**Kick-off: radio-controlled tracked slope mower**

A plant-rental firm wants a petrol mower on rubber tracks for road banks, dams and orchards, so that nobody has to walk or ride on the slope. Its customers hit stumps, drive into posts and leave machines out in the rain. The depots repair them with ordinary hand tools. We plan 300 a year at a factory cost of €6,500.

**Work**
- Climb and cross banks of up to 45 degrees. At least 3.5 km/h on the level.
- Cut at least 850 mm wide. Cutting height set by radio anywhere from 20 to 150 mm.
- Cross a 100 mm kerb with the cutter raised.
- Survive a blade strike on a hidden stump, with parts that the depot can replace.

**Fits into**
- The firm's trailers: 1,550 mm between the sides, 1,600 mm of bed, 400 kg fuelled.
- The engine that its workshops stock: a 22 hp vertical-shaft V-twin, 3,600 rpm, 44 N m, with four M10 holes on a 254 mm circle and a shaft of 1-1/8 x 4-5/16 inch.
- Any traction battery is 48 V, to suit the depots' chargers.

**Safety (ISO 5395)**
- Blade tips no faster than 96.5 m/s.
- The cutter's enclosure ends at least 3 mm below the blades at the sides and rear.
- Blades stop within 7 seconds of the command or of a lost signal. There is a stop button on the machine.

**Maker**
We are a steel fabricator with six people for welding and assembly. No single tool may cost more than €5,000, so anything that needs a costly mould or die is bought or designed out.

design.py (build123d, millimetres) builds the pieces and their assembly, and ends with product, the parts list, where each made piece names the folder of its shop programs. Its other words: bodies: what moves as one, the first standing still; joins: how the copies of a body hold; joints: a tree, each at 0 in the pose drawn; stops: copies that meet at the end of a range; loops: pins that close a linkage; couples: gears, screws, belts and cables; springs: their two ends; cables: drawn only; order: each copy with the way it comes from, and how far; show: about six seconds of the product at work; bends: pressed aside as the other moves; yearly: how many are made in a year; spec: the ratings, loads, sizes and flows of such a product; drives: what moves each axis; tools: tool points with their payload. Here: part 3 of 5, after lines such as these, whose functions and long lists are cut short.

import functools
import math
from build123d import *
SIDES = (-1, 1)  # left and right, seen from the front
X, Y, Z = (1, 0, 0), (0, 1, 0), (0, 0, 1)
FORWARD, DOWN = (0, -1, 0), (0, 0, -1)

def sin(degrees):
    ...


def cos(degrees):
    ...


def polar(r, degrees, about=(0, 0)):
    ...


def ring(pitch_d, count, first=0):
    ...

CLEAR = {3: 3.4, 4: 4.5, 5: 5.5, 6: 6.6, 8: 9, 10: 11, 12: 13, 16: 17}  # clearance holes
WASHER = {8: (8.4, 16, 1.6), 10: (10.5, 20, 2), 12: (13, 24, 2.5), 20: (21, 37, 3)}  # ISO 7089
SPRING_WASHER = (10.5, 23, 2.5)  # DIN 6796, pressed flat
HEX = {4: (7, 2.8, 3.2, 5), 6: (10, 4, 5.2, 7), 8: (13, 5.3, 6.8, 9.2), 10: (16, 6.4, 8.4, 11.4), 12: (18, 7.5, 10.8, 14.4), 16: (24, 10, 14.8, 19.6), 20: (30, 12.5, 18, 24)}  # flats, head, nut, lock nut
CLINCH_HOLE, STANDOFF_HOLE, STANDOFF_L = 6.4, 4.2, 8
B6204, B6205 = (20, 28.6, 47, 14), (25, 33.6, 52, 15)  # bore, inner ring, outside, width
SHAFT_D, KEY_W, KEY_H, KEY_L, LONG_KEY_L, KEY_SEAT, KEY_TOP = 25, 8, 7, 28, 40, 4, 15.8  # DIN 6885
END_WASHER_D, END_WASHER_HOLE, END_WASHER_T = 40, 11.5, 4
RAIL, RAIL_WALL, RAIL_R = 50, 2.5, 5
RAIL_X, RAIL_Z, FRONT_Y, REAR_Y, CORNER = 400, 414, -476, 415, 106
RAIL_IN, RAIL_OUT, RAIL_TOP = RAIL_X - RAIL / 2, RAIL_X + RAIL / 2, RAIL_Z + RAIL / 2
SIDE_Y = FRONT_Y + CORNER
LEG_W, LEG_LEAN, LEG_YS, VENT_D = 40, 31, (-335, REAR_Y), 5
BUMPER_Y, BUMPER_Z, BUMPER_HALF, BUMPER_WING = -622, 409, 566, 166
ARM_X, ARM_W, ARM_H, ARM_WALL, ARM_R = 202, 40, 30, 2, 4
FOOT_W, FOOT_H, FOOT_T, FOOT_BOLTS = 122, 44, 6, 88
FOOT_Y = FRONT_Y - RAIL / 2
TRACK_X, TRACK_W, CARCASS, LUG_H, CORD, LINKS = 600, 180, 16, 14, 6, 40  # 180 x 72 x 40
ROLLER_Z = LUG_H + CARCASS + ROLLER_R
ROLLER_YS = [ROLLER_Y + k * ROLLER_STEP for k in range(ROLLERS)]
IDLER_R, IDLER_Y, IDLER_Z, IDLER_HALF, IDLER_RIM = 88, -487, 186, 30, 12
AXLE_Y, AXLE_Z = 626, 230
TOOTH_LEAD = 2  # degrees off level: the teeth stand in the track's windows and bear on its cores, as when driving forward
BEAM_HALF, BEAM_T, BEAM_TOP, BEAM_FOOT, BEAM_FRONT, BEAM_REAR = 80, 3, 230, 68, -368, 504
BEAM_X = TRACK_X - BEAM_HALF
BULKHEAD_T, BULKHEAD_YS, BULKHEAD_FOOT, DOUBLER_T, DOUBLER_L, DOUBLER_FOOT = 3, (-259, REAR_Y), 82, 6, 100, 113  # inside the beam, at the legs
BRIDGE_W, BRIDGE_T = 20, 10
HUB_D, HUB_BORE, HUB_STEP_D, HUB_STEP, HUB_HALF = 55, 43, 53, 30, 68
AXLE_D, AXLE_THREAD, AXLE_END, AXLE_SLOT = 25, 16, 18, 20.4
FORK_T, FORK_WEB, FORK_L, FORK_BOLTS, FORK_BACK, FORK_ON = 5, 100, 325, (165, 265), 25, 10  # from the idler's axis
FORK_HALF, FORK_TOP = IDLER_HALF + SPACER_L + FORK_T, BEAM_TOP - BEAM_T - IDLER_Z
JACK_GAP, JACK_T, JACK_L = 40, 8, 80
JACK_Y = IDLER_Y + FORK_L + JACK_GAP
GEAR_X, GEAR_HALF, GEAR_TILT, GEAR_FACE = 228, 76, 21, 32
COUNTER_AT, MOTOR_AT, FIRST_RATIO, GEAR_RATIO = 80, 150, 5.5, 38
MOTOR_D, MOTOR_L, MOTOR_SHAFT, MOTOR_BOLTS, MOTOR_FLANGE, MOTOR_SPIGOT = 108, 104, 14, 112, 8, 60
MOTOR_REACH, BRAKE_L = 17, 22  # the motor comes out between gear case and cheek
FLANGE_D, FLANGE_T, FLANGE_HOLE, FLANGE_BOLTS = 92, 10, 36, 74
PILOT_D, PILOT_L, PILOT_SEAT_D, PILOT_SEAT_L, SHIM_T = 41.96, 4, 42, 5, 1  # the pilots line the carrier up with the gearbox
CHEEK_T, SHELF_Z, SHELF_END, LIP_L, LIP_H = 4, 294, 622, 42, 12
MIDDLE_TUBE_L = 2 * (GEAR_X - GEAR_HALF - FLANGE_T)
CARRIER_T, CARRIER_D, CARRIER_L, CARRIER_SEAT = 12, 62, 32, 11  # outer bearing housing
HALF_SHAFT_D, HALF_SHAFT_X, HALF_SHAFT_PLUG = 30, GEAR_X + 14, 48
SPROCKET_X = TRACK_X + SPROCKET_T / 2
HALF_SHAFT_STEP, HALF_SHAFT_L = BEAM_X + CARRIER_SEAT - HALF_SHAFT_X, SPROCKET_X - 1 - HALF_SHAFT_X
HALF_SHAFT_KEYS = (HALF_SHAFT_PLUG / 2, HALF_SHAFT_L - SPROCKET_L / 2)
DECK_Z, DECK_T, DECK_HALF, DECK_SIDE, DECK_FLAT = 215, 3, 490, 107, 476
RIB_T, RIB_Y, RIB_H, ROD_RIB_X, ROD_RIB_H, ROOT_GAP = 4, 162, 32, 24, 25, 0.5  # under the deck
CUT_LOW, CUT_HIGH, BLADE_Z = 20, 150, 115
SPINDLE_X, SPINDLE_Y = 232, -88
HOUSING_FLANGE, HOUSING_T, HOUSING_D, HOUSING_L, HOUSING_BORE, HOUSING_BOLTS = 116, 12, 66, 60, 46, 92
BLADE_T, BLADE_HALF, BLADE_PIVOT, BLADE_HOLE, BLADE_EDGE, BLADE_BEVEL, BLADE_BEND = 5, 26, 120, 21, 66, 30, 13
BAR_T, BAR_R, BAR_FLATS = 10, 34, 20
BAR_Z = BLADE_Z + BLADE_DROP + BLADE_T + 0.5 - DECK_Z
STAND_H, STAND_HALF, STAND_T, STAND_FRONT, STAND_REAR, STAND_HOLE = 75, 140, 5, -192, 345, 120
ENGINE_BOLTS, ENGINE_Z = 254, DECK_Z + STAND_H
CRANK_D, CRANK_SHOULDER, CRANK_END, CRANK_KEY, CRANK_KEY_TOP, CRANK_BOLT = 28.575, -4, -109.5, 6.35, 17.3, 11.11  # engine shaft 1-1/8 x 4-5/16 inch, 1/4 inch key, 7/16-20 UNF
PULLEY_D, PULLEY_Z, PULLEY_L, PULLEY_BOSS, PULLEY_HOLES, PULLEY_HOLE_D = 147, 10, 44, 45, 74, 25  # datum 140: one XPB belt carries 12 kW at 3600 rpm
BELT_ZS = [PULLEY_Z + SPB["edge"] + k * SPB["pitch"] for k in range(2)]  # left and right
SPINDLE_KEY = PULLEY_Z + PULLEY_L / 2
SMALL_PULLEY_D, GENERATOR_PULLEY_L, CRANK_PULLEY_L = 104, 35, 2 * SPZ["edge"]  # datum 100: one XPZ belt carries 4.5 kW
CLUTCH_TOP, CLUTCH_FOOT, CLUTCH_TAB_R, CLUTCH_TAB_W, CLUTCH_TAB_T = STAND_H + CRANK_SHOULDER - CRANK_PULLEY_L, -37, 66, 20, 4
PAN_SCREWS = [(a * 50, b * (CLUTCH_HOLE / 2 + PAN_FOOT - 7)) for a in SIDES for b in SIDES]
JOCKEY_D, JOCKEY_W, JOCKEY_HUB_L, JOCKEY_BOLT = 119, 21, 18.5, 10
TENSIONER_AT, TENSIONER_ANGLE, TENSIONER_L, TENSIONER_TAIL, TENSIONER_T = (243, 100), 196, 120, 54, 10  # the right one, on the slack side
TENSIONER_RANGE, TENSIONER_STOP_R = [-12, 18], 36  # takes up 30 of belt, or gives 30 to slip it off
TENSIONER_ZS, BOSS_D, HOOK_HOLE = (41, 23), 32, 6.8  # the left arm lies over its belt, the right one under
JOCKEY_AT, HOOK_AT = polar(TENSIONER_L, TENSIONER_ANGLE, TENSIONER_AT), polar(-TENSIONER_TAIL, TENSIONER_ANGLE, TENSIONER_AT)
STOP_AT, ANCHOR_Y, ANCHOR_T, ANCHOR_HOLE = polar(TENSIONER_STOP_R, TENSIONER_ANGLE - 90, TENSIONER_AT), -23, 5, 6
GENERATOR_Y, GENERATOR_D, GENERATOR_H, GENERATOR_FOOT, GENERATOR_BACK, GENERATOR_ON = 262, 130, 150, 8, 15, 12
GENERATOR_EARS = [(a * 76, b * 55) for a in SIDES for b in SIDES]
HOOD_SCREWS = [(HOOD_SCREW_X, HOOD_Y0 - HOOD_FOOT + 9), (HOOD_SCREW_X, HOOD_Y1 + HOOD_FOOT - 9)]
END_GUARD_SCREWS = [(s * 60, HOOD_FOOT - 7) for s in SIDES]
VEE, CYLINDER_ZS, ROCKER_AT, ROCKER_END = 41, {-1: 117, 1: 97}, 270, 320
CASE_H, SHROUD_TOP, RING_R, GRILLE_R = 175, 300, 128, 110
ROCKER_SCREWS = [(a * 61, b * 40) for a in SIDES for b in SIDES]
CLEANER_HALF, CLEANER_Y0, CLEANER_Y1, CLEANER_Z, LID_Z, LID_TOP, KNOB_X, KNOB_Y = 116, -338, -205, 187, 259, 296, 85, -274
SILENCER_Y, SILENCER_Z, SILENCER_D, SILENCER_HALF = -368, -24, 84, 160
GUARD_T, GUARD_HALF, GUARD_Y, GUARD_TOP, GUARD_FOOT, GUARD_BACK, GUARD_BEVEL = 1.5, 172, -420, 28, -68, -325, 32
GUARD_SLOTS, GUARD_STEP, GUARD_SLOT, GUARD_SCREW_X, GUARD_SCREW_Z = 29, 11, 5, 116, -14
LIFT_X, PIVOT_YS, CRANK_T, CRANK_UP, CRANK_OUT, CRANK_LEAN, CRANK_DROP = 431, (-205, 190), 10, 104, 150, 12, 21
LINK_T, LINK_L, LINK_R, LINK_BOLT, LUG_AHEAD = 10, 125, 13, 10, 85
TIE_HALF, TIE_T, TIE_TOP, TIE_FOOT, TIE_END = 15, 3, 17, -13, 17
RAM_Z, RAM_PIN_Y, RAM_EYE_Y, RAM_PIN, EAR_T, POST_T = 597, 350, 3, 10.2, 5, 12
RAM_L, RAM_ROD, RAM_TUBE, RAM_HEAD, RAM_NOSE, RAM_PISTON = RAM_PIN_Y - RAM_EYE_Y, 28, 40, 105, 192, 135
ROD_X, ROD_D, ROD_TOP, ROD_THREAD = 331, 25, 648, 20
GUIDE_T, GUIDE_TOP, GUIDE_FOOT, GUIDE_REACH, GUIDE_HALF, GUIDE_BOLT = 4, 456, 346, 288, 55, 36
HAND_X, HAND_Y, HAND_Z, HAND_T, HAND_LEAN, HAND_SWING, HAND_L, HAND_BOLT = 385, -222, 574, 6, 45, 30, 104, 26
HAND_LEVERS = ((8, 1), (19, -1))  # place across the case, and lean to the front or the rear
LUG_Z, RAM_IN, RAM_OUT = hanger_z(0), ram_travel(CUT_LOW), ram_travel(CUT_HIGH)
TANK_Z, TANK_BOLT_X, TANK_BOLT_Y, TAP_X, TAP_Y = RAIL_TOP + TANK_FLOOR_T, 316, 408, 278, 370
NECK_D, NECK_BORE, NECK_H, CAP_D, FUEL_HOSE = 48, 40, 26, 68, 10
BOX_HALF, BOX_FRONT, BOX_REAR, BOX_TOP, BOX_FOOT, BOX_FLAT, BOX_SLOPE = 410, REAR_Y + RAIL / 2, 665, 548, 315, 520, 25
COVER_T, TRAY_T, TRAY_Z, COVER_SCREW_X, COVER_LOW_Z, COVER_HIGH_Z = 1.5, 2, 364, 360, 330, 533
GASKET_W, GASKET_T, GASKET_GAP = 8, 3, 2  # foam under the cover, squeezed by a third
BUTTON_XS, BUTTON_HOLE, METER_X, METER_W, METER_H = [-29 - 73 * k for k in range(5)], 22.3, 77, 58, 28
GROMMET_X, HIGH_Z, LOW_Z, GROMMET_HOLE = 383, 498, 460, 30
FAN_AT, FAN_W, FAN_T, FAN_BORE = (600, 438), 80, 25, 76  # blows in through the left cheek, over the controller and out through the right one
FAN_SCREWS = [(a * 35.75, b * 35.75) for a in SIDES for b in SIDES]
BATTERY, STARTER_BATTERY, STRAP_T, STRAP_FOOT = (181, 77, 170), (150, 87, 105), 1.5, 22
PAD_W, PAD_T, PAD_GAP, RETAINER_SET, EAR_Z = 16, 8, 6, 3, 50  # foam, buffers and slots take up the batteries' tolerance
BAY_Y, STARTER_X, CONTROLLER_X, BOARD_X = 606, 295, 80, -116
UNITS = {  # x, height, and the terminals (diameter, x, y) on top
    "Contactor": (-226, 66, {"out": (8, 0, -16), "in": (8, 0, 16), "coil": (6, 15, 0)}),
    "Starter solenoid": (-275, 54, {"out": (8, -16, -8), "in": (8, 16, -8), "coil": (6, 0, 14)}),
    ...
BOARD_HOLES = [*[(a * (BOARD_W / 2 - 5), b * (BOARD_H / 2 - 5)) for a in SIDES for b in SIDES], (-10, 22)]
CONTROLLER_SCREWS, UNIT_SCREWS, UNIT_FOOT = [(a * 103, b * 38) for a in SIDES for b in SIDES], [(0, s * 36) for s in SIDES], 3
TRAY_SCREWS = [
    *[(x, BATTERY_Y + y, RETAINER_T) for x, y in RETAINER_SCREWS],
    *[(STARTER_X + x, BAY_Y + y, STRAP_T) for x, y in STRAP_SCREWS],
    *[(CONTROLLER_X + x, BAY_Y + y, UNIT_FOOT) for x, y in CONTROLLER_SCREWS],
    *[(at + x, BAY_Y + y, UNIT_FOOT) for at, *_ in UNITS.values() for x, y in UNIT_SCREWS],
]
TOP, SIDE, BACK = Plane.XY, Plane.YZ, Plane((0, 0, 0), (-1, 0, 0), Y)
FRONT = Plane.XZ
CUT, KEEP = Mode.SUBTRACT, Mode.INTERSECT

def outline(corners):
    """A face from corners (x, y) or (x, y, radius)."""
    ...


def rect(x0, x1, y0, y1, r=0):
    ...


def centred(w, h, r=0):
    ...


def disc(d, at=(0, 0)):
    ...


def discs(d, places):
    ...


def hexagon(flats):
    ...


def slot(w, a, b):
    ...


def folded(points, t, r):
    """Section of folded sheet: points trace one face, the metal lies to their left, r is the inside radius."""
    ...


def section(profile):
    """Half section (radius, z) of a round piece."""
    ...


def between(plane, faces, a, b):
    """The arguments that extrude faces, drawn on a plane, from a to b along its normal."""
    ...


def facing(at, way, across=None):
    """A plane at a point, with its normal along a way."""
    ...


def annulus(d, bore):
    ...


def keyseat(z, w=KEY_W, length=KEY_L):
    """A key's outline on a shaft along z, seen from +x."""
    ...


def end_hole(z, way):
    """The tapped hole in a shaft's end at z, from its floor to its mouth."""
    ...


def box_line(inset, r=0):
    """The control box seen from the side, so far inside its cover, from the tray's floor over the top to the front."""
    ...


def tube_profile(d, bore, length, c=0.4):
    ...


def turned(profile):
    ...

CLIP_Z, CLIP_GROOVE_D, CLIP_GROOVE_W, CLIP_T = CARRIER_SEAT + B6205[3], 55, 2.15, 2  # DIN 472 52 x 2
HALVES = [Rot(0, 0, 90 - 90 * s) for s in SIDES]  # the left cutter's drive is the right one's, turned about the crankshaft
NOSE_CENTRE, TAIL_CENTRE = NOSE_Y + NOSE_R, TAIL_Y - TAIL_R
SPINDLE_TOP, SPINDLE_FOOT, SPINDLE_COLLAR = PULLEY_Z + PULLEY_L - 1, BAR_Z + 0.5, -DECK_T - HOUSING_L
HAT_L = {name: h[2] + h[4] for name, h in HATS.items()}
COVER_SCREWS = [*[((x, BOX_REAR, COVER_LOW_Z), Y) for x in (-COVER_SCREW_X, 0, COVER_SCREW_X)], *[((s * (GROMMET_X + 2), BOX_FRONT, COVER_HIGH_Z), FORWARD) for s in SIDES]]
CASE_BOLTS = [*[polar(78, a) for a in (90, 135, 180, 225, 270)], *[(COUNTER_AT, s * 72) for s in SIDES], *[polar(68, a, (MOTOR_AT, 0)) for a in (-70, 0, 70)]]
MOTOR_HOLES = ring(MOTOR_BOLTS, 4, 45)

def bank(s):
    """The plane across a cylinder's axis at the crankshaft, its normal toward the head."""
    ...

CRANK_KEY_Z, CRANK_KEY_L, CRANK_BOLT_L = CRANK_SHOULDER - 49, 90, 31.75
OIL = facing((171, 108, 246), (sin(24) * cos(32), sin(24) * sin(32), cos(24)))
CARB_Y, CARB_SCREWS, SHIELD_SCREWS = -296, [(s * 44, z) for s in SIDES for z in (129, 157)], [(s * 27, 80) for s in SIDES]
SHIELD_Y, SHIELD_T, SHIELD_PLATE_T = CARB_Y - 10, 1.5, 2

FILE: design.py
def make_heat_shield():
    """Its ends stand up as ears, and a panel is pressed into each side."""
    y, front = SHIELD_Y, facing((0, SHIELD_Y - SHIELD_T, 80), FORWARD)
    with BuildPart() as p:
        extrude(**between(TOP, folded([(106, y + 40), (86, y), (-86, y), (-106, y + 40)], SHIELD_T, 4), 62, 106))
        extrude(**between(SIDE, outline([(y - 5, 98), (y + 14, 98), (y + 30, 107), (y - 5, 107)]), -110, 110), mode=CUT)
        for s in SIDES:
            for inward, mode in ((SHIELD_T, Mode.ADD), (0, CUT)):
                loft([front.offset(-inward - depth) * Pos(s * 62, 0) * centred(38 - 2 * depth, 28 - 2 * depth, 4) for depth in (0, 1)], ruled=True, mode=mode)
    return p.part


def make_shield_plate():
    with BuildPart() as p:
        extrude(**between(TOP, outline([(-40, -18, 5), (40, -18, 5), (40, 8, 5), (33, 22, 5), (-33, 22, 5), (-40, 8, 5)]), 0, SHIELD_PLATE_T))
    return p.part


def make_engine_screw():
    with BuildPart() as p:
        extrude(**between(TOP, disc(14), 0, 1.5))
        extrude(**between(TOP, hexagon(10), 0, 6))
    return p.part


PUMP = facing((-196, -186, 240), (-sin(50), -cos(50), 0))


def make_pump_bracket():
    top = CYLINDER_ZS[-1] + 56 - PUMP.origin.Z
    with BuildPart() as p:
        extrude(**between(PUMP, outline([(-30, top), (48, top), (26, 46, 8), (-22, 46, 8), (-30, 0)]), 0, 2))
        extrude(**between(PUMP, rect(-16, 20, 44, 46), 0, 30))
        extrude(**between(PUMP, rect(-10, 40, top, top + 2), -34, 0))  # foot on the cylinder
    return p.part


PUMP_SCREWS, PUMP_BARBS = [(2, 36), (2, -37)], [Plane(PUMP.from_local_coords((0, 0, 12)), PUMP.z_dir, PUMP.x_dir * cos(a) + PUMP.y_dir * sin(a)) for a in (-135, -45)]


def make_fuel_pump():
    with BuildPart() as p:
        revolve(PUMP * (Plane.XZ * outline([(0, 2), (29, 2), (29, 20, 3), (20, 22), (18, 32, 3), (0, 32)])), Axis(PUMP.origin, PUMP.z_dir))
        extrude(**between(PUMP, slot(16, *PUMP_SCREWS), 2, 6))
        for barb in PUMP_BARBS:
            extrude(**between(barb, disc(9), 0, 42))
    return p.part


def make_hose_clip():
    with BuildPart() as p:
        extrude(**between(TOP, [disc(12), rect(0, 11, -3, -2), rect(0, 11, 2, 3)], 0, 7))
        Hole(4.5)
    return p.part


def make_control_bracket():
    head = bank(1)
    with BuildPart() as p:
        extrude(**between(head, rect(-52, 58, 56, 58), ROCKER_AT - 46, ROCKER_AT - 2))
        extrude(**between(head, outline([(-52, 57), (58, 57), (58, 92, 3), (42, 92, 3), (40, 74), (-32, 70), (-34, 78, 3), (-52, 78, 3)]), ROCKER_AT - 10, ROCKER_AT - 8))
    return p.part


def make_oil_tube():
    with BuildPart() as p:
        extrude(**between(OIL, disc(22), -190, 0))
        extrude(**between(TOP, outline([(-125, -95, 40), (125, -95, 40), (125, 135, 85), (-125, 135, 85)]), 22, CASE_H), mode=CUT)
    return p.part


def make_oil_cap():
    with BuildPart() as p:
        revolve(section([(0, 0), (24, 0), (24, 16, 3), (0, 17)]), Axis.Z)
        extrude(**between(TOP, discs(6, ring(50, 14)), 0, 17), mode=CUT)
    return p.part


STARTER = (-142, 122)


def make_starter():
    with BuildPart() as p:
        extrude(**between(TOP, disc(72, STARTER), 48, CASE_H))
        extrude(**between(facing((*STARTER, 80), (-1, 0, 0)), disc(8), 0, 50))  # terminal
    return p.part


REGULATOR_AT = (-141, 15, 130)


def make_regulator():
    """Rectifies and regulates the charging coil's current"""
    x, y, z = REGULATOR_AT
    with BuildPart() as p:
        extrude(**between(SIDE, Pos(y, z) * centred(50, 44, 4), x, -125))
        extrude(**between(SIDE, [Pos(y + s * k, z) * centred(3, 44) for s in SIDES for k in (9, 15, 21)], x, x + 6), mode=CUT)
    return p.part


def make_oil_filter():
    with BuildPart() as p:
        revolve(Plane.XY * outline([(125, 0), (125, 34), (192, 34, 8), (192, 0)]), Axis.X)
    return p.part


def make_silencer():
    with BuildPart() as p:
        extrude(**between(SIDE, disc(SILENCER_D, (SILENCER_Y, SILENCER_Z)), -SILENCER_HALF, SILENCER_HALF))
        fillet(p.edges().filter_by(GeomType.CIRCLE), 8)
        for s in SIDES:
            x, y = polar(ROCKER_AT - 16, s * VEE - 90)
            with BuildLine(mode=Mode.PRIVATE) as pipe:
                FilletPolyline((x, y, CYLINDER_ZS[s] - 56), (x, y, SILENCER_Z), (s * 120, SILENCER_Y, SILENCER_Z), radius=30)
            sweep(TOP.offset(CYLINDER_ZS[s] - 56) * disc(28, (x, y)), pipe.line)
        bosses = [(s * GUARD_SCREW_X, GUARD_SCREW_Z) for s in SIDES]
        extrude(**between(FRONT, discs(14, bosses), -SILENCER_Y, -GUARD_Y))
        extrude(**between(FRONT, discs(5, bosses), -GUARD_Y - 12, -GUARD_Y), mode=CUT)
        extrude(**between(SIDE, annulus(26, 22).moved(Pos(SILENCER_Y + 12, SILENCER_Z)), SILENCER_HALF - 1, SILENCER_HALF + 14))  # tail pipe
    return p.part


def make_generator():
    """Origin in its foot"""
    r = GENERATOR_D / 2
    with BuildPart() as p:
        extrude(**between(TOP, centred(176, 156, 14), 0, GENERATOR_FOOT))
        revolve(section([(0, 0), (r - 6, 0), (r - 6, GENERATOR_H, 12), (0, GENERATOR_H)]), Axis.Z)
        extrude(**between(TOP, [Rot(0, 0, a) * rect(r - 8, r, -1.5, 1.5) for a in range(0, 360, 15)], GENERATOR_FOOT, GENERATOR_H - 20))
        revolve(section([(0, 0), (15.05, 0), (15.05, 18), (40, 18), (40, 115), (15.05, 115), (15.05, 131), (0, 131)]), Axis.Z, mode=CUT)
        extrude(**between(TOP, [slot(CLEAR[8], (x, y - GENERATOR_ON), (x, y + GENERATOR_BACK)) for x, y in GENERATOR_EARS], 0, GENERATOR_FOOT), mode=CUT)
    return p.part


GENERATOR_END, GENERATOR_KEY_Z = CRANK_SHOULDER - GENERATOR_PULLEY_L + 1, CRANK_SHOULDER - GENERATOR_PULLEY_L / 2


def make_generator_rotor():
    with BuildPart() as p:
        revolve(section([*end_hole(GENERATOR_END, -1), (SHAFT_D / 2 - 1, GENERATOR_END), (SHAFT_D / 2, GENERATOR_END + 1), (SHAFT_D / 2, CRANK_SHOULDER), (15, CRANK_SHOULDER), (15, 18.2), (39.5, 18.2), (39.5, 114.8), (15, 114.8), (15, 130), (0, 130)]), Axis.Z)
        extrude(**between(SIDE, keyseat(GENERATOR_KEY_Z), SHAFT_D / 2 - KEY_SEAT, SHAFT_D), mode=CUT)
    return p.part


# ---------------------------------------------------------------- bought: lift actuator, z along the rod from the rear pin, x toward its motor

RAM_BACK, RAM_MOTOR, RAM_BORE, RAM_CAP = 25, (-21, 50), 34, 20

def make_actuator_case():
    with BuildPart() as p:
        loft([TOP.offset(RAM_BACK) * rect(-28, 28, -42, 32, 7), TOP.offset(RAM_HEAD - 24) * rect(-28, 28, -42, 32, 7), TOP.offset(RAM_HEAD - 14) * rect(-26, 26, -38, 26, 20)], ruled=True)
        extrude(**between(TOP, disc(50), RAM_HEAD - 20, RAM_HEAD))
        revolve(Pos(0, *RAM_MOTOR) * outline([(20, 0), (20, 24), (28, 24), (34, 30), (40, 30), (40, 28.5), (122, 28.5), (122, 29.5), (130, 29.5, 3), (130, 0)]), Axis((0, *RAM_MOTOR), X))
        extrude(**between(TOP, disc(RAM_BORE + 0.1), RAM_PISTON + RAM_IN, RAM_HEAD), mode=CUT)
    return p.part


def make_actuator_tube():
    with BuildPart() as p:
        extrude(**between(TOP, [disc(RAM_TUBE), rect(-9, 9, -34, -10, 2)], RAM_HEAD, RAM_NOSE))  # with the limit switches' channel
        extrude(**between(TOP, disc(RAM_BORE + 0.1), RAM_HEAD, RAM_PISTON + 14 + RAM_OUT), mode=CUT)
        extrude(**between(TOP, disc(RAM_ROD + 0.1), RAM_HEAD, RAM_NOSE), mode=CUT)
    return p.part


def make_actuator_collar():
    with BuildPart() as p:
        extrude(**between(TOP, [disc(RAM_TUBE + 6), rect(-10, 10, -36, -10, 3)], RAM_NOSE, RAM_NOSE + 16))
        extrude(**between(TOP, disc(RAM_ROD + 0.1), RAM_NOSE, RAM_NOSE + 16), mode=CUT)
    return p.part


def make_actuator_clevis():
    with BuildPart() as p:
        extrude(**between(TOP, rect(-27, 27, -40, 30, 5), RAM_BACK - 6, RAM_BACK))
        extrude(**between(TOP, discs(8, [(a * 20, y) for a in SIDES for y in (-33, 23)]), RAM_BACK - 9, RAM_BACK))
        for s in SIDES:
            extrude(**between(SIDE, outline([(-15, RAM_BACK - 5), (-15, -15, 15), (15, -15, 15), (15, RAM_BACK - 5)]), s * (POST_T / 2 + 0.3), s * TIE_HALF))
        extrude(**between(SIDE, disc(RAM_PIN - 0.1), -TIE_HALF, TIE_HALF), mode=CUT)
    return p.part


def make_actuator_rod():
    return turned([(0, RAM_PISTON), (RAM_BORE / 2, RAM_PISTON), (RAM_BORE / 2, RAM_PISTON + 14), (RAM_ROD / 2, RAM_PISTON + 14), (RAM_ROD / 2, RAM_L - RAM_CAP), (0, RAM_L - RAM_CAP)])


def make_actuator_eye():
    with BuildPart() as p:
        revolve(section([(0, RAM_L - RAM_CAP), (RAM_ROD / 2, RAM_L - RAM_CAP), (RAM_ROD / 2, RAM_L + 16, 4), (0, RAM_L + 16)]), Axis.Z)
        extrude(**between(SIDE, disc(20, (0, RAM_L)), -TIE_HALF + 0.3, TIE_HALF - 0.3))
        extrude(**between(SIDE, disc(RAM_PIN - 0.1, (0, RAM_L)), -TIE_HALF, TIE_HALF), mode=CUT)
    return p.part


# ---------------------------------------------------------------- bought: hand control, x from its mounting face

HAND_W, LEVER_W, LEVER_T = 27, 12, 6


def make_hand_control():
    with BuildPart() as p:
        extrude(**between(SIDE, outline([(-38, -24, 6), (38, -24, 6), (38, 30, 26), (-38, 30, 26)]), 0, HAND_W))
        for x, way in HAND_LEVERS:
            first, last = sorted((90 + way * HAND_LEAN, 90 + way * (HAND_LEAN - HAND_SWING)))
            gate = outline([polar(LEVER_W / 2, first - 90), polar(60, first, polar(LEVER_W / 2, first - 90)), polar(60, last, polar(LEVER_W / 2, last + 90)), polar(LEVER_W / 2, last + 90)])
            extrude(**between(SIDE, [gate, disc(24.1)], x - LEVER_T / 2, x + LEVER_T / 2), mode=CUT)
        extrude(**between(SIDE, discs(6, [(s * HAND_BOLT, -14) for s in SIDES]), 0, 14), mode=CUT)
    return p.part


def make_hand_lever():
    with BuildPart() as p:
        extrude(**between(SIDE, [disc(24), rect(-LEVER_W / 2, LEVER_W / 2, 0, HAND_L)], -LEVER_T / 2, LEVER_T / 2))
        loft([TOP.offset(HAND_L - 40) * centred(9, 13, 3), TOP.offset(HAND_L - 2) * centred(22, 13, 3)], ruled=True)
        revolve(Pos(0, 0, HAND_L) * outline([(-32, 0), (-32, 6, 3), (0, 7.5), (32, 6, 3), (32, 0)]), Axis((0, 0, HAND_L), X))
    return p.part


# ---------------------------------------------------------------- bought: fuel and electrics


def make_fuel_cap():
    with BuildPart() as p:
        revolve(section([(NECK_D / 2, -12), (CAP_D / 2 - 2, -12), (CAP_D / 2, -9), (CAP_D / 2, 2, 3), (14, 5), (14, 7), (0, 7), (0, -24), (11, -24, 3), (11, 0), (NECK_D / 2, 0)]), Axis.Z)  # its valve hangs in the neck
        extrude(**between(TOP, discs(10, ring(CAP_D + 7, 12)), -12, 7), mode=CUT)
    return p.part


def make_fuel_tap():
    with BuildPart() as p:
        extrude(**between(TOP, disc(12), 0, -10))
        extrude(**between(TOP, hexagon(17), 0, 8))
        extrude(**between(TOP, [disc(20), rect(-22, 0, -3, 3, 1)], 8, 32))
        extrude(**between(TOP, disc(7), 32, 46))
        Hole(2.5)
    return p.part


def make_fuel_filter():
    return turned([(FUEL_HOSE / 2, -22), (7, -22), (13, -15), (13, 15), (7, 22), (FUEL_HOSE / 2, 22)])


def make_fuel_tee():
    with BuildPart() as p:
        for d, mode in ((FUEL_HOSE + 4, Mode.ADD), (FUEL_HOSE, CUT)):
            extrude(**between(SIDE, disc(d), -20, 20), mode=mode)
            extrude(**between(TOP, disc(d), 0, 20), mode=mode)
    return p.part


def make_battery_strip():
    with BuildPart() as p:
        extrude(**between(TOP, centred(4 * BATTERY[0] - 24, PAD_W), 0, PAD_T))
    return p.part


def make_battery_pad():
    with BuildPart() as p:
        Sphere(PAD_T)
        split(bisect_by=Plane.XY)
    return p.part


def make_box_fan():
    """Frame, struts and impeller in one"""
    with BuildPart() as p:
        extrude(**between(TOP, centred(FAN_W, FAN_W, 4), 0, FAN_T))
        extrude(**between(TOP, [disc(FAN_BORE), *discs(CLEAR[4], FAN_SCREWS)], 0, FAN_T), mode=CUT)
        extrude(**between(TOP, [centred(FAN_W, 3), centred(3, FAN_W)], FAN_T - 3, FAN_T))
        extrude(**between(TOP, disc(34), 2, FAN_T))
        extrude(**between(TOP, [Rot(0, 0, 360 * k / 7) * outline([(15, 0), (34, 12), (33.5, 13.5), (15, 2)]) for k in range(7)], 3, FAN_T - 5))
    return p.part


def make_battery_sensor():
    """Clipped round the minus lead"""
    return turned(tube_profile(20, 7, 14, 2))


def battery(size):
    w, d, h = size
    with BuildPart() as p:
        Box(w, d, h, align=(Align.CENTER, Align.CENTER, Align.MIN))
        fillet(p.edges(), 4)
        extrude(**between(TOP, discs(12, [(s * (w / 2 - 22), 15 - d / 2) for s in SIDES]), h, h + 3))
    return p.part


CONTROLLER_H, CONTROLLER_STUDS = 55, [(x, -40) for x in range(-84, 85, 24)]


def make_motor_controller():
    top = CONTROLLER_H
    with BuildPart() as p:
        extrude(**between(TOP, centred(220, 100, 4), 0, UNIT_FOOT))
        extrude(**between(TOP, centred(190, 100, 6), 0, top))
        extrude(**between(TOP, Pos(0, 12) * centred(62, 62, 5), top, top + 14))  # fan
        extrude(**between(TOP, [Pos(0, 12) * annulus(d, d - 7) for d in (56, 44, 32)], top + 8, top + 14), mode=CUT)
        extrude(**between(TOP, discs(14, CONTROLLER_STUDS), top, top + 8))
        extrude(**between(TOP, discs(CLEAR[5], CONTROLLER_SCREWS), 0, UNIT_FOOT), mode=CUT)
    return p.part


def make_receiver():
    with BuildPart() as p:
        extrude(**between(TOP, centred(27, 46, 3), 0, 15))
    return p.part


def make_tilt_sensor():
    with BuildPart() as p:
        extrude(**between(TOP, centred(16, 30, 2), 0, 12))
    return p.part


def footed_unit(name, body, cap):
    """A can or block on a two-hole foot, with its terminals on top."""
    _, height, terminals = UNITS[name]
    with BuildPart() as p:
        extrude(**between(TOP, centred(26, 88, 8), 0, UNIT_FOOT))
        extrude(**between(TOP, body, 0, height - 12))
        extrude(**between(TOP, cap, height - 12, height))
        extrude(**between(TOP, [disc(d, at) for d, *at in terminals.values()], height, height + 10))
        extrude(**between(TOP, discs(CLEAR[5], UNIT_SCREWS), 0, UNIT_FOOT), mode=CUT)
    return p.part


def fuse_holder(name):
    return footed_unit(name, centred(24, 54, 3), centred(22, 52, 3))


def panel_switch(head, depth):
    with BuildPart() as p:
        revolve(section([(0, -depth), (9, -depth), (9, -16), (11, -16), (11, 0), *head]), Axis.Z)
    return p.part


def make_stop_button():
    return panel_switch([(15, 0), (15, 6), (11, 7), (11, 13), (17, 13), (17, 22, 4), (0, 25)], 42)


def make_push_button():
    return panel_switch([(14, 0), (13, 3), (9.5, 3), (9.5, 2), (9, 2), (9, 4), (0, 4.5)], 34)


def make_antenna():
    return panel_switch([(14, 0), (13, 2.5), (0, 4)], 17)


def make_panel_nut():
    with BuildPart() as p:
        extrude(**between(TOP, hexagon(27), 0, 5))
        Hole(11)
    return p.part


def make_charge_meter():
    with BuildPart() as p:
        extrude(**between(TOP, centred(METER_W - 0.3, METER_H - 0.3, 1), -22, 0))
        extrude(**between(TOP, centred(METER_W + 6, METER_H + 8, 2), 0, 3))
        extrude(**between(TOP, centred(44, 14, 1), 2, 3), mode=CUT)
        barbs = [outline([(s * (METER_W / 2 - 1), -COVER_T), (s * (METER_W / 2 + 0.5), -COVER_T), (s * (METER_W / 2 - 1), -14)]) for s in SIDES]
        extrude(**between(FRONT, barbs, -5, 5))
    return p.part


def make_cover_gasket():
    """Stuck inside the cover along both sides and the front, where the edges of cheeks and tray press into it"""
    with BuildPart() as p:
        extrude(**between(SIDE, outline([*box_line(0, COVER_T), *box_line(GASKET_T)[::-1]]), -BOX_HALF, BOX_HALF))
        extrude(**between(TOP, rect(GASKET_W - BOX_HALF, BOX_HALF - GASKET_W, BOX_FRONT + GASKET_W, BOX_REAR + 1), BOX_FOOT, BOX_TOP + 1), mode=CUT)
    return p.part


def grommet(leads, hole=GROMMET_HOLE, t=TRAY_T):
    """A rubber plug that seals and grips each lead in a hole of its own."""
    r, lip = hole / 2, hole / 12
    with BuildPart() as p:
        revolve(section([(0, -t - 4), (r, -t - 4), (r + lip, -t - 1), (r + lip, -t), (r, -t), (r, 0), (r + 2.5, 0), (r + 2.5, 3), (0, 3)]), Axis.Z)
        extrude(**between(TOP, [disc(d, at) for d, *at in leads], -t - 4, 3), mode=CUT)
    return p.part


# ---------------------------------------------------------------- standard parts


def hex_blank(flats, z0, z1):
    corner, c = flats / 2 / cos(30), 0.062 * flats
    with BuildPart() as p:
        extrude(**between(TOP, hexagon(flats), z0, z1))
        revolve(section([(0, z0), (flats / 2, z0), (corner + 0.01, z0 + c), (corner + 0.01, z1 - c), (flats / 2, z1), (0, z1)]), Axis.Z, mode=KEEP)
    return p.part


def shank(d, length):
    c = min(0.6, 0.12 * d)
    return [(0, -length), (d / 2 - c, -length), (d / 2, c - length), (d / 2, 0)]


@functools.cache
def hex_bolt(d, length, head=None):
    flats, height = head or HEX[d][:2]
    with BuildPart() as p:
        add(hex_blank(flats, 0, height))
        revolve(section([*shank(d, length), (0, 0)]), Axis.Z)
    return p.part


@functools.cache
def cap_screw(d, length):
    head, key = {6: (10, 5), 8: (13, 6)}[d]
    with BuildPart() as p:
        revolve(section([*shank(d, length), (head / 2, 0), (head / 2, 0.9 * d), (head / 2 - 0.09 * d, d), (0, d)]), Axis.Z)
        extrude(**between(TOP, hexagon(key), 0.45 * d, d), mode=CUT)
    return p.part


@functools.cache
def button_screw(d, length):
    head, height, key = {3: (5.7, 1.65, 2), 4: (7.6, 2.2, 2.5), 5: (9.5, 2.75, 3), 6: (10.5, 3.3, 4)}[d]
    with BuildPart() as p:
        revolve(section([*shank(d, length), (head / 2, 0), (head / 2, 0.15 * height), (0.45 * head, 0.4 * height), (0.22 * head, height), (0, height)]), Axis.Z)
        extrude(**between(TOP, hexagon(key), 0.4 * height, height), mode=CUT)
    return p.part


@functools.cache
def nut(d, lock=True):
    flats, _, height, top = HEX[d]
    with BuildPart() as p:
        add(hex_blank(flats, 0, height))
        if lock:
            revolve(section([(0, height), (0.47 * flats, height), (0.4 * flats, top), (0, top)]), Axis.Z)
        Hole(d / 2)
    return p.part


FLANGE_NUT_D, FLANGE_NUT_H, FLANGE_NUT_MOUTH = 34.5, 16, 2  # DIN 6923 M16


def make_axle_nut():
    with BuildPart() as p:
        add(hex_blank(HEX[AXLE_THREAD][0], 0, FLANGE_NUT_H))
        revolve(section([(0, 0), (FLANGE_NUT_D / 2, 0), (FLANGE_NUT_D / 2, 2.4), (11, 4.6), (0, 4.6)]), Axis.Z)
        Hole(AXLE_THREAD / 2)
        extrude(**between(TOP, disc(CLEAR[AXLE_THREAD]), 0, FLANGE_NUT_MOUTH), mode=CUT)
    return p.part


WELD_NUT = {8: (14, 6.5), 12: (19, 10)}  # DIN 929


def weld_nut(d):
    with BuildPart() as p:
        extrude(**between(TOP, hexagon(WELD_NUT[d][0]), 0, WELD_NUT[d][1]))
        Hole(d / 2)
    return p.part


@functools.cache
def plain_ring(bore, d, length):
    return turned([(bore / 2, 0), (d / 2, 0), (d / 2, length), (bore / 2, length)])


def washer(d):
    return plain_ring(*WASHER[d])


def ball_row(bearing, play):
    """The room that a bearing's balls sweep, from the inner ring's land outward."""
    _, land, d, w = bearing
    r, crown = land / 2, (land + d) / 4 + 1
    return [(r + 3 * play, w / 4 - play), (crown + play, w / 4 - play, 2), (crown + play, 3 * w / 4 + play, 2), (r + 3 * play, 3 * w / 4 + play)]


def inner_ring(bearing):
    bore, land, _, w = bearing
    return turned([(bore / 2, 0), (land / 2, 0), *ball_row(bearing, 0), (land / 2, w), (bore / 2, w)])


def outer_ring(bearing):
    return turned([*tube_profile(bearing[2], bearing[1] + 0.6, bearing[3], 0.3), *ball_row(bearing, 0.1)[::-1]])


def circlip(bore, d, t):
    with BuildPart() as p:
        extrude(**between(TOP, annulus(d, bore), 0, t))
        extrude(**between(TOP, rect(0, d, -3, 3), 0, t), mode=CUT)
    return p.part


def key(w, h, length):
    """Round-ended, on a shaft along z; x = 0 is the floor of its seat."""
    with BuildPart() as p:
        extrude(**between(SIDE, keyseat(0, w, length), 0, h))
    return p.part


def clinch_nut():
    return turned([(2.5, -0.9), (CLINCH_HOLE / 2, -0.9), (CLINCH_HOLE / 2, 0), (4.35, 0), (4.35, 2), (2.5, 2)])


# ---------------------------------------------------------------- where the copies go, and on which body

AT, BODIES, HAND, LIFTED = {}, {"frame": []}, ("left", "right"), (0, 0, 450)


def put(name, places, body="frame"):
    """Notes further copies of a piece, on one body or each on its own, and gives their names."""
    first = len(named(name)) + 1
    copies = [f"{name}-{first + k}" for k in range(len(places))]
    for copy, place, owner in zip(copies, places, [body] * len(places) if isinstance(body, str) else body):
        AT[copy] = place
        BODIES.setdefault(owner, []).append(copy)
    return copies


def named(name):
    return [copy for copy in AT if copy.rpartition("-")[0] == name]


def placed(name, piece):
    return [AT[copy] * piece for copy in named(name)]


def on(at, way=Z, across=None):
    return facing(at, way, across).location


def outward(s, x, y, z):
    """On the side s, z outward and x to the rear."""
    return on((s * x, y, z), (s, 0, 0))


def upright(x, y, z):
    """For a plate that is drawn as seen from the right."""
    return on((x, y, z), X)


def raised(places, z):
    return [p * Pos(0, 0, z) for p in places]


def flipped(places, z=0):
    return [p * Pos(0, 0, z) * Rot(180, 0, 0) for p in places]


def way_of(place, local=Z):
    return [round(v, 6) for v in (place * Pos(local)).position - place.position]


def fit(copies, travel, way=None, local=Z, via=None):
    """Steps that bring copies in, along one way or each along an axis of its own; via is a further move outward."""
    ways = {}
    for copy in copies:
        ways.setdefault(tuple(way or way_of(AT[copy], local)), []).append(copy)
    if via:
        return [{"put": [copy], "path": [[travel * v for v in w], list(via)]} for w, some in ways.items() for copy in some]
    return [{"put": some, "from": list(w), "travel": travel} for w, some in ways.items()]


def singly(copies, travel):
    return [step for copy in copies for step in fit([copy], travel)]


def group(name, first, steps, way, travel):
    """Builds a group aside, starting with first, and brings it in."""
    return [{"group": name, "steps": [{"put": first}, *steps]}, {"put": ["@" + name], "from": list(way), "travel": travel}]


def bolted(name, places, grip, travel, body="frame", nut_name=None, washer_name=None, washer_t=0, via=None, behind=None, reach=21):
    """Through bolts with their heads on places, and the washers and nuts behind the grip; gives the steps."""
    steps = fit(put(name, places, body), travel, via=via)
    if washer_name:
        steps += fit(put(washer_name, flipped(places, -grip), body), 27 if behind else reach, via=behind)
    return steps + fit(put(nut_name, flipped(places, -grip - washer_t), body), 27 if behind else reach - 2, via=behind)


def bearing(name, place, inner_body, outer_body):
    return [*put(f"{name} inner ring", [place], inner_body), *put(f"{name} outer ring", [place], outer_body)]


def join(kind, copies, to):
    JOINS.extend([copy, other, kind] for copy, other in zip(copies, [to] * len(copies) if isinstance(to, str) else to))


def hinge(name, base, at, axis, **more):
    JOINTS.append({"name": name, "type": "hinge", "on": base, "moves": name, "at": list(at), "axis": list(axis), **more})


def end_fixing(place, body, name="Shaft end bolt", travel=28):
    return [*fit(put("End washer", [place], body), 10), *fit(put(name, raised([place], END_WASHER_T), body), travel)]


ORDER, JOINS, JOINTS, LOOPS, COUPLES, DRIVES, STOPS, SPRINGS = [], [], [], [], [], [], [], []

# Frame: MIG welded in a jig, then powder-coated
front_rail, = put("Front rail", [Pos(CORNER - RAIL_X, FRONT_Y, RAIL_Z)])
corner_rails = put("Corner rail", [Pos(-RAIL_X, SIDE_Y, RAIL_Z) * Rot(0, 0, -45), Pos(RAIL_X - CORNER, FRONT_Y, RAIL_Z) * Rot(0, 0, 45)])
side_rails = put("Side rail", [on((s * RAIL_X, SIDE_Y, RAIL_Z), (0, 0, s), Y) for s in SIDES])
rear_rail, = put("Rear rail", [Pos(RAIL_X, REAR_Y, RAIL_Z) * Rot(0, 0, 180)])
legs = put("Leg", [on((s * RAIL_X, y, RAIL_Z - RAIL / 2), (0, -s, 0), (s * sin(LEG_LEAN), 0, -cos(LEG_LEAN))) for y in LEG_YS for s in SIDES])
beams = put("Track beam", [Pos(s * TRACK_X, 0, ROLLER_Z) for s in SIDES])
jack_lugs = put("Jack lug", [Pos(s * TRACK_X, JACK_Y, IDLER_Z) for s in SIDES])
jack_nuts = put("Weld nut M12", [on((s * TRACK_X, JACK_Y, IDLER_Z), FORWARD) for s in SIDES])
bulkheads = put("Beam bulkhead", [Pos(s * TRACK_X, y, ROLLER_Z) for y in BULKHEAD_YS for s in SIDES])
doublers = put("Beam doubler", [upright(s * (BEAM_X + BEAM_T + DOUBLER_T / 2), BULKHEAD_YS[0], 0) for s in SIDES])
bridges = put("Beam bridge", [Pos(s * TRACK_X, BEAM_FRONT + BRIDGE_W / 2, BEAM_TOP) for s in SIDES])
cheeks = [*put("Left cheek", [Pos(-BEAM_X, AXLE_Y, AXLE_Z)]), *put("Right cheek", [Pos(BEAM_X, AXLE_Y, AXLE_Z)])]
lips = put("Shelf lip", [on((s * (BOX_HALF + CHEEK_T + 1 + LIP_L / 2), SHELF_END, SHELF_Z), FORWARD) for s in SIDES])
posts = put("Actuator post", [upright(s * LIFT_X, RAM_PIN_Y, RAM_Z) for s in SIDES])
control_post, = put("Control post", [upright(HAND_X, HAND_Y, HAND_Z)])
tray, = put("Box tray", [Location()])
tray_nuts = put("Clinch nut", [*[on((x, y, TRAY_Z - TRAY_T), DOWN) for x, y, _ in TRAY_SCREWS], *flipped([on(at, way) for at, way in COVER_SCREWS], -TRAY_T)])
standoffs = put("Standoff", [Pos(BOARD_X + x, BAY_Y + y, TRAY_Z - TRAY_T) for x, y in BOARD_HOLES])
for copies, to in ((corner_rails, front_rail), (side_rails, corner_rails), (side_rails, rear_rail), (legs, side_rails * 2), (legs, beams * 2), (jack_lugs, beams), (jack_nuts, jack_lugs),
                   (bulkheads, beams * 2), (doublers, beams), (bridges, beams), (cheeks, beams), (cheeks, rear_rail), (lips, cheeks), (posts, side_rails), ([control_post], side_rails[1]), (cheeks, tray)):
    join("weld", copies, to)
join("press", [*tray_nuts, *standoffs], tray)
liners = [
    *put("Small liner", [*[outward(s, RAIL_IN, k * GUIDE_BOLT, RAIL_Z) for k in SIDES for s in SIDES], *[Pos(s * TANK_BOLT_X, TANK_BOLT_Y, RAIL_TOP - RAIL) for s in SIDES]]),
    *put("Bumper liner", [on((s * ARM_X + k * FOOT_BOLTS / 2, FOOT_Y + RAIL, BUMPER_Z), FORWARD) for s in SIDES for k in SIDES]),
    *put("Pivot liner", [outward(s, RAIL_IN, y, RAIL_Z) for y in PIVOT_YS for s in SIDES]),
]
join("weld", liners, [*side_rails * 2, *[rear_rail] * 2, *[front_rail] * 4, *side_rails * 2])  # ground flush
ORDER += [{"put": [front_rail]}, *fit(corner_rails, 60, Z), *fit(side_rails, 60, Z), *fit([rear_rail], 60, Z), *fit(liners, 60), *fit(legs, 60, DOWN)]
for k, (s, hand) in enumerate(zip(SIDES, HAND)):
    steps = [*group(f"{hand} bulkhead", [jack_lugs[k]], fit([jack_nuts[k]], 15), DOWN, 170), *fit([doublers[k]], 170, DOWN), *fit(bulkheads[k::2], 170, DOWN), *fit([bridges[k]], 20)]
    ORDER += [*group(f"{hand} beam", [beams[k]], steps, (s, 0, 0), 60), *fit([cheeks[k]], 160, Y), *fit([lips[k]], 20, Y), *fit([posts[k]], 30, (s, 0, 0))]
ORDER += [*fit([control_post], 30, Z), *group("tray", [tray], [*fit(tray_nuts, 10), *fit(standoffs, 12, DOWN)], Y, 260)]


def wheel(name, s, y, z, hub_name, axle_name, half, wall, way, travel):
    """A wheel on two bearings and its axle, built aside and then clamped in slots."""
    centre = upright(s * TRACK_X, y, z)
    ends = [centre, *flipped([centre])]
    hub, = put(hub_name, [centre], name)
    cups = put("Roller wheel", ends, name) if hub_name == "Roller hub" else []
    axle, = put(axle_name, [centre])
    first, second = [bearing("Wheel bearing", end, "frame", name) for end in raised(ends, half - B6204[3])]
    join("weld", cups, hub)
    join("press", [first[1], second[1]], hub)
    steps = [*fit(cups, 45), *fit(first, 20), *fit([axle], 2 * wall + 30, (-1, 0, 0)), *fit(second, 60), *fit(put("Axle spacer", raised(ends, half)), 40)]
    TRACK_STEPS.extend([*group(name, [hub], steps, way, travel), *fit(put("Axle nut", raised(ends, wall)), AXLE_END + 2)])
    hinge(name, "frame", centre.position, X)
    return cups[0] if cups else hub


# Undercarriage. The idler forks, like the generator, are set in slots and then clamped, and have no joint
WHEELS, TRACK_STEPS = {}, []
for s, hand in zip(SIDES, HAND):
    fork, = put("Idler fork", [Pos(s * TRACK_X, IDLER_Y, IDLER_Z)])
    fork_nuts = put("Weld nut M12", [on((s * TRACK_X, IDLER_Y + y, IDLER_Z + FORK_TOP - FORK_T), DOWN) for y in FORK_BOLTS])
    fork_end, = put("Fork end", [on((s * TRACK_X, IDLER_Y + FORK_L, IDLER_Z), FORWARD)])
    join("weld", [*fork_nuts, fork_end], fork)
    tops = [Pos(s * TRACK_X, IDLER_Y + y, BEAM_TOP) for y in FORK_BOLTS]
    ORDER += [*group(f"{hand} fork", [fork], [*fit(fork_nuts, 60), *fit([fork_end], 15, Y)], FORWARD, 260), *fit(put("Washer M12", tops), 10), *fit(put("Fork bolt", raised(tops, WASHER[12][2])), 28)]
    jack = on((s * TRACK_X, JACK_Y, IDLER_Z), Y)
    ORDER += fit(put("Nut M12", raised([jack], JACK_T)), 150, DOWN)  # locks the tension screw
    ORDER += fit(put("Tension screw", raised([jack], JACK_L - JACK_GAP)), 70)
    WHEELS[hand] = {f"{hand} idler": wheel(f"{hand} idler", s, IDLER_Y, IDLER_Z, "Idler", "Idler axle", IDLER_HALF, FORK_HALF, FORWARD, 130)}
    for k, y in enumerate(ROLLER_YS, 1):
        WHEELS[hand][f"{hand} roller {k}"] = wheel(f"{hand} roller {k}", s, y, ROLLER_Z, "Roller hub", "Roller axle", HUB_HALF, BEAM_HALF, DOWN, 110)

# Drive axle: two gear units and three tubes, bolted up aside
GEARS = [on((s * GEAR_X, AXLE_Y, AXLE_Z), (s, 0, 0), (0, -cos(GEAR_TILT), sin(GEAR_TILT))) for s in SIDES]
middle, = put("Middle tube", [upright(-MIDDLE_TUBE_L / 2, AXLE_Y, AXLE_Z)])
middle_flanges = put("Axle flange", flipped(GEARS, -GEAR_HALF))
join("weld", middle_flanges, middle)
axle_steps, wheel_steps = fit(middle_flanges, 20, local=DOWN), []


def flange_screws(place):
    return [place * Pos(x, y, FLANGE_T) for x, y in ring(FLANGE_BOLTS, 4, 45)]


for s, hand, gear, middle_flange in zip(SIDES, HAND, GEARS, middle_flanges):
    out, sprocket_body, counter_body, rotor_body = (s, 0, 0), f"{hand} sprocket", f"{hand} countershaft", f"{hand} rotor"
    motor_at = gear * Pos(MOTOR_AT, 0, GEAR_FACE)
    output_at = on(gear.position, out, (0, -cos(TOOTH_LEAD), -sin(TOOTH_LEAD)))
    output, = put("Gear output", [output_at], sprocket_body)
    counter, = put("Gear countershaft", [gear * Pos(COUNTER_AT, 0)], counter_body)
    pinion, = put("Gear input", [gear * Pos(MOTOR_AT, 0)], rotor_body)
    case = [*put("Outer gear case", [gear]), *put("Inner gear case", [gear]), *put("Gear case bolt", [gear * Pos(x, y) for x, y in CASE_BOLTS])]
    stator, brake, rotor = *put("Motor stator", [motor_at]), *put("Motor brake", [motor_at]), *put("Motor rotor", [motor_at], rotor_body)
    tube, = put("Axle tube", raised([gear], GEAR_HALF + FLANGE_T))
    cheek_at = outward(s, BEAM_X, AXLE_Y, AXLE_Z)
    flanges = put("Axle flange", [*raised([gear], GEAR_HALF), *flipped([cheek_at], -CHEEK_T - SHIM_T)])
    join("weld", flanges, tube)
    join("press", [rotor], pinion)
    axle_steps += [*fit([*case, output, counter, pinion], 20, out), *singly(put("Flange screw", flange_screws(AT[middle_flange])), 28)]
    axle_steps += [*group(f"{hand} axle tube", [tube], fit(flanges, 20, local=DOWN), out, 30), *singly(put("Flange screw", flange_screws(AT[flanges[0]])), 28)]
    axle_steps += [*fit([stator, brake, rotor], MOTOR_REACH + 1, out), *fit(put("Motor screw", [motor_at * Pos(x, y, MOTOR_FLANGE) for x, y in MOTOR_HOLES]), 22)]
    wheel_steps += fit(put("Axle shim", flipped([cheek_at], -CHEEK_T)), 150, DOWN)

    shaft_at = output_at * Pos(0, 0, HALF_SHAFT_X - GEAR_X)
    shaft, = put("Half shaft", [shaft_at], sprocket_body)
    keys = put("Long key", [shaft_at * Pos(SHAFT_D / 2 - KEY_SEAT, 0, z) for z in HALF_SHAFT_KEYS], sprocket_body)
    carrier, = put("Bearing carrier", [cheek_at])
    rings = bearing("Shaft bearing", cheek_at * Pos(0, 0, CARRIER_SEAT), sprocket_body, "frame")
    sprocket_at = output_at * Pos(0, 0, SPROCKET_X - GEAR_X)
    sprocket, = put("Sprocket", flipped([sprocket_at]), sprocket_body)
    join("press", [*rings, *keys], [shaft, carrier, shaft, shaft])  # the shaft slides in the gear output, and its key drives it
    wheel_steps += group(f"{hand} half shaft", [shaft], fit(keys[:1], 10, local=X), out, HALF_SHAFT_L)
    wheel_steps += group(f"{hand} carrier", [carrier], [*fit(rings, 25), *fit(put("Bore circlip", raised([cheek_at], CLIP_Z)), 10)], out, 100)
    for copy in put("Flange screw", flange_screws(AT[flanges[1]])):
        wheel_steps.append({"put": [copy], "path": [[-s * 28, 0, 0], [0, math.copysign(70, AT[copy].position.Y - AXLE_Y), 0], [0, 0, -150]]})
    wheel_steps += fit(put("Shaft collar", raised([cheek_at], CLIP_Z), sprocket_body), 70)
    wheel_steps += [*fit(keys[1:], 10, local=X), *fit([sprocket], 60, out), *end_fixing(sprocket_at, sprocket_body)]

    hinge(sprocket_body, "frame", gear.position, X)
    hinge(counter_body, "frame", AT[counter].position, X)
    hinge(rotor_body, "frame", motor_at.position, X)
    COUPLES += [{"follows": counter_body, "drive": sprocket_body, "ratio": -GEAR_RATIO / FIRST_RATIO, "between": [counter, output], "unit": True},
                {"follows": rotor_body, "drive": counter_body, "ratio": -FIRST_RATIO, "between": [pinion, counter], "unit": True}]
    DRIVES.append({"joint": sprocket_body, "by": [stator, rotor], "rated": 130, "peak": 180, "speed": 710, "brake": True})  # 3.8 N m at 4500 rpm, 38:1, 90%: 4.1 km/h; a 45 degree bank takes 123 N m
    track, = put("Track", [Pos(s * TRACK_X, 0, 0)])
    TRACK_STEPS.append({"put": [track], "in_place": "wound"})  # endless, and levered on with the idler back
    COUPLES += [{"follows": name, "drive": sprocket_body, "between": [copy, sprocket], "belt": track} for name, copy in WHEELS[hand].items()]
ORDER += [*group("drive axle", [middle], axle_steps, DOWN, 320), *wheel_steps, *TRACK_STEPS]

# Deck weldment
DECK = Pos(0, 0, DECK_Z)
deck, = put("Deck", [DECK], "deck")
nose_at = DECK * Pos(0, NOSE_CENTRE)
rims = [*put("Front rim", [nose_at], "deck"), *put("Rear rim", [DECK * Pos(0, TAIL_CENTRE) * Rot(0, 0, 180)], "deck")]
stand, = put("Engine stand", [DECK], "deck")
deck_lugs = {(s, y): put("Deck lug", [upright(s * LIFT_X, y + LUG_AHEAD, LUG_Z)], "deck")[0] for s in SIDES for y in PIVOT_YS}
generator_at = Pos(0, GENERATOR_Y, ENGINE_Z)
generator_ears = [generator_at * Pos(x, y) for x, y in GENERATOR_EARS]
stand_nuts = put("Weld nut M8", flipped(generator_ears, -STAND_T), "deck")
halves, guard_at = [DECK * turn for turn in HALVES], DECK * Pos(0, STAND_REAR)
hood_holes = [*[at * Pos(x, y) for at in halves for x, y in HOOD_SCREWS], *[guard_at * Pos(x, y) for x, y in END_GUARD_SCREWS]]
pan_holes = [DECK * Pos(x, y) for x, y in PAN_SCREWS]
deck_nuts = put("Clinch nut", [*flipped(hood_holes, -DECK_T), *pan_holes], "deck")
anchors = put("Spring anchor", [at * upright(HOOK_AT[0], ANCHOR_Y, 0) for at in halves], "deck")
stop_nuts = put("Weld nut M12", [at * Pos(STOP_AT) for at in halves], "deck")
cross_ribs = put("Cross rib", [on((0, s * RIB_Y, DECK_Z - DECK_T), FORWARD) for s in SIDES], "deck")
rod_ribs = put("Rod rib", [upright(s * ROD_X + k * ROD_RIB_X, 0, DECK_Z - DECK_T) for s in SIDES for k in SIDES], "deck")
join("weld", [*rims, *cross_ribs, *rod_ribs, stand, *deck_lugs.values(), *anchors, *stop_nuts], deck)
join("weld", stand_nuts, stand)
join("press", deck_nuts, deck)

deck_steps = [*fit(rims, 120, DOWN), *fit(cross_ribs, 120, DOWN), *fit(rod_ribs, 120, DOWN), *group("engine stand", [stand], fit(stand_nuts, 80), Z, 30), *fit([*deck_lugs.values(), *anchors, *stop_nuts], 30, Z), *fit(deck_nuts, 10)]

# Cutter spindles and their sprung tensioners
ENGINE = Pos(0, 0, ENGINE_Z)
belt_steps, cutter_steps, BENDS = [], [], []
for k, (s, hand, half) in enumerate(zip(SIDES, HAND, halves)):
    body, at = f"{hand} cutter", half * Pos(SPINDLE_X, SPINDLE_Y) * Rot(0, 0, 90)
    housing, = put("Spindle housing", raised([at], -DECK_T), "deck")
    spindle, = put("Spindle", [at], body)
    lower, upper = [bearing("Shaft bearing", at * Pos(0, 0, z), body, "deck") for z in (SPINDLE_COLLAR, -DECK_T - B6205[3])]
    spindle_key, = put("Key", [at * Pos(SHAFT_D / 2 - KEY_SEAT, 0, SPINDLE_KEY)], body)
    pulley, = put("Pulley", flipped([at], PULLEY_Z + PULLEY_L) if k else raised([at], PULLEY_Z), body)
    join("press", [*lower, *upper, spindle_key], [spindle, housing, spindle, housing, spindle])
    steps = [*fit(lower, 20, DOWN), *fit([spindle], 130, DOWN), *fit(put("Spindle spacer", raised([at], SPINDLE_COLLAR + B6205[3]), body), 110), *fit(upper, 75)]
    deck_steps += [*group(f"{hand} spindle", [housing], steps, DOWN, 160), *fit(put("Housing bolt", [at * Pos(u, v) for u, v in ring(HOUSING_BOLTS, 4, 45)], "deck"), 20)]
    deck_steps += [*fit(put("Pulley collar", raised([at], -DECK_T), body), 65), *fit([spindle_key], 10, local=X), *fit([pulley], 50, Z), *end_fixing(at * Pos(0, 0, PULLEY_Z + PULLEY_L), body)]
    bar, = put("Blade bar", raised([at], BAR_Z), body)
    steps = []
    for n, turn in enumerate((0, 180), 1):
        pivot = at * Rot(0, 0, turn) * Pos(BLADE_PIVOT, 0, BAR_Z)
        steps += [*fit(put("Blade", raised([pivot], BLADE_Z - DECK_Z - BAR_Z), f"{hand} blade {n}"), 25, DOWN), *fit(put("Blade sleeve", flipped([pivot]), body), 25)]
        steps += bolted("Blade bolt", flipped([pivot], -HAT_L["blade"]), HAT_L["blade"] + BAR_T, 55, body, "Lock nut M12", "Washer M12", WASHER[12][2], reach=35)
        hinge(f"{hand} blade {n}", body, pivot.position, Z, slack=True)
    foot, = flipped([at], BAR_Z)
    cutter_steps += [*group(f"{hand} blade bar", [bar], steps, DOWN, 60), *fit(put("End washer", [foot], body), 10), *fit(put("Spring washer", raised([foot], END_WASHER_T), body), 10)]
    cutter_steps += fit(put("Shaft end bolt", raised([foot], END_WASHER_T + SPRING_WASHER[2]), body), 28)
    hinge(body, "deck", at.position, Z)

    arm_body, jockey_body, pivot = f"{hand} tensioner", f"{hand} jockey", half * Pos(TENSIONER_AT) * Rot(0, 0, TENSIONER_ANGLE)
    arm, = put("Tensioner arm", raised([pivot], TENSIONER_ZS[k]), arm_body)
    boss, = put("Tensioner boss", raised([pivot], PULLEY_Z), arm_body)
    bushes = put("Pivot bush", [*flipped([pivot], PULLEY_Z + CRANK_T), pivot * Pos(0, 0, PULLEY_Z + PULLEY_L - CRANK_T)], arm_body)
    seat_at = AT[arm] * Pos(TENSIONER_L, 0) * Rot(90 - 90 * s, 0, 0) * Pos(0, 0, TENSIONER_T / 2)
    hub, jockey = *put("Jockey hub", [seat_at], arm_body), *put("Jockey pulley", [seat_at], jockey_body)
    top, = raised([pivot], HAT_L["tensioner"])
    join("weld", [boss], arm)
    join("press", bushes, boss)
    steps = [*fit([boss], 50), *fit(bushes, 15), *fit([hub, jockey], 30), *fit(put("Jockey bolt", raised([seat_at], JOCKEY_HUB_L), arm_body), 35), *fit(put("Tensioner sleeve", flipped([top]), "deck"), 55)]
    belt_steps += [{"group": arm_body, "steps": [{"put": [arm]}, *steps]}, {"put": ["@" + arm_body], "path": [[s * 100, 0, 0], [0, 0, 55], [s * 330, 0, 0]]}, *fit(put("End washer", [top], "deck"), 10)]
    belt_steps += bolted("Tensioner bolt", raised([top], END_WASHER_T), END_WASHER_T + HAT_L["tensioner"] + DECK_T, 85, "deck", "Lock nut M10", "End washer", END_WASHER_T)
    stop, = put("Stop bolt", flipped([half * Pos(STOP_AT)], -DECK_T), "deck")
    belt_steps += fit([stop], 60)
    hinge(arm_body, "deck", pivot.position, Z, range=TENSIONER_RANGE)
    hinge(jockey_body, arm_body, seat_at.position, Z)
    STOPS += [{"joint": arm_body, "at": end, "between": [arm, stop]} for end in TENSIONER_RANGE]
    ends = [tuple((half * Pos(HOOK_AT[0], y, TENSIONER_ZS[k])).position) for y in (ANCHOR_Y, HOOK_AT[1])]
    spring, = put("Tensioner spring", [on(ends[0], (0, s, 0))], "deck")
    SPRINGS.append({"copy": spring, "from": ["deck", list(ends[0])], "to": [arm_body, list(ends[1])]})
    belt, = put("Cutter belt", raised([half], BELT_ZS[k]), "deck")
    belt_steps += [{"put": [belt], "in_place": "wound"}, {"put": [spring], "path": [[s * 100, 0, 0], list(LIFTED)]}]  # the endless belts go over the clutch's lower end, and are laid on with the tensioners back
    COUPLES += [{"follows": name, "drive": "crankshaft", "between": [copy, "Clutch pulley-1"], "belt": belt} for name, copy in ((body, pulley), (jockey_body, jockey))]
    BENDS.append([belt, jockey])

# Engine and generator
crankshaft, = put("Crankshaft", [ENGINE], "crankshaft")
ENGINE_PARTS = {
    **{name: [Location()] for name in ("Crankcase", "Shroud", "Fan ring", "Fan grille", "Air cleaner", "Cleaner lid", "Carburettor", "Heat shield", "Pump bracket", "Fuel pump", "Control bracket", "Oil tube", "Starter", "Regulator", "Silencer")},
    "Lid knob": [Pos(s * KNOB_X, KNOB_Y, LID_TOP) for s in SIDES],
    "Rocker cover": [bank(s).offset(ROCKER_AT).location for s in SIDES],
    "Shield plate": [on((0, SHIELD_Y - SHIELD_T, 80), FORWARD)],
    "Engine screw": [
        *[on((x, CARB_Y, z), FORWARD) for x, z in CARB_SCREWS], *[on((x, SHIELD_Y - SHIELD_T - SHIELD_PLATE_T, z), FORWARD) for x, z in SHIELD_SCREWS],
        *[bank(s).location * Pos(x, y, ROCKER_AT + 5) for s in SIDES for x, y in ROCKER_SCREWS], *[PUMP.location * Pos(x, y, 6) for x, y in PUMP_SCREWS],
    ],
    "Hose clip": [barb.offset(34).location for barb in PUMP_BARBS],
    "Oil cap": [OIL.location],
    "Oil filter": [Pos(0, 10, 80)],
}
engine = [copy for name, places in ENGINE_PARTS.items() for copy in put(name, [ENGINE * p for p in places], "deck")]
crank_key, = put("Crank key", [ENGINE * Pos(CRANK_KEY_TOP - 0.2 - CRANK_KEY, 0, CRANK_KEY_Z)], "crankshaft")
steps = [*fit([crank_key], 10, X), *fit(put("Silencer guard", [ENGINE], "deck"), 110, FORWARD)]
steps += fit(put("Screw M5", [ENGINE * on((s * GUARD_SCREW_X, GUARD_Y - GUARD_T, GUARD_SCREW_Z), FORWARD) for s in SIDES], "deck"), 12)
deck_steps += [*group("engine", [*engine, crankshaft], steps, Z, 120), *fit(put("Engine bolt", flipped([ENGINE * Pos(x, y) for x, y in ring(ENGINE_BOLTS, 4, 45)], -STAND_T), "deck"), 110)]
crank_pulley, = put("Crank pulley", raised([DECK], CLUTCH_TOP), "crankshaft")
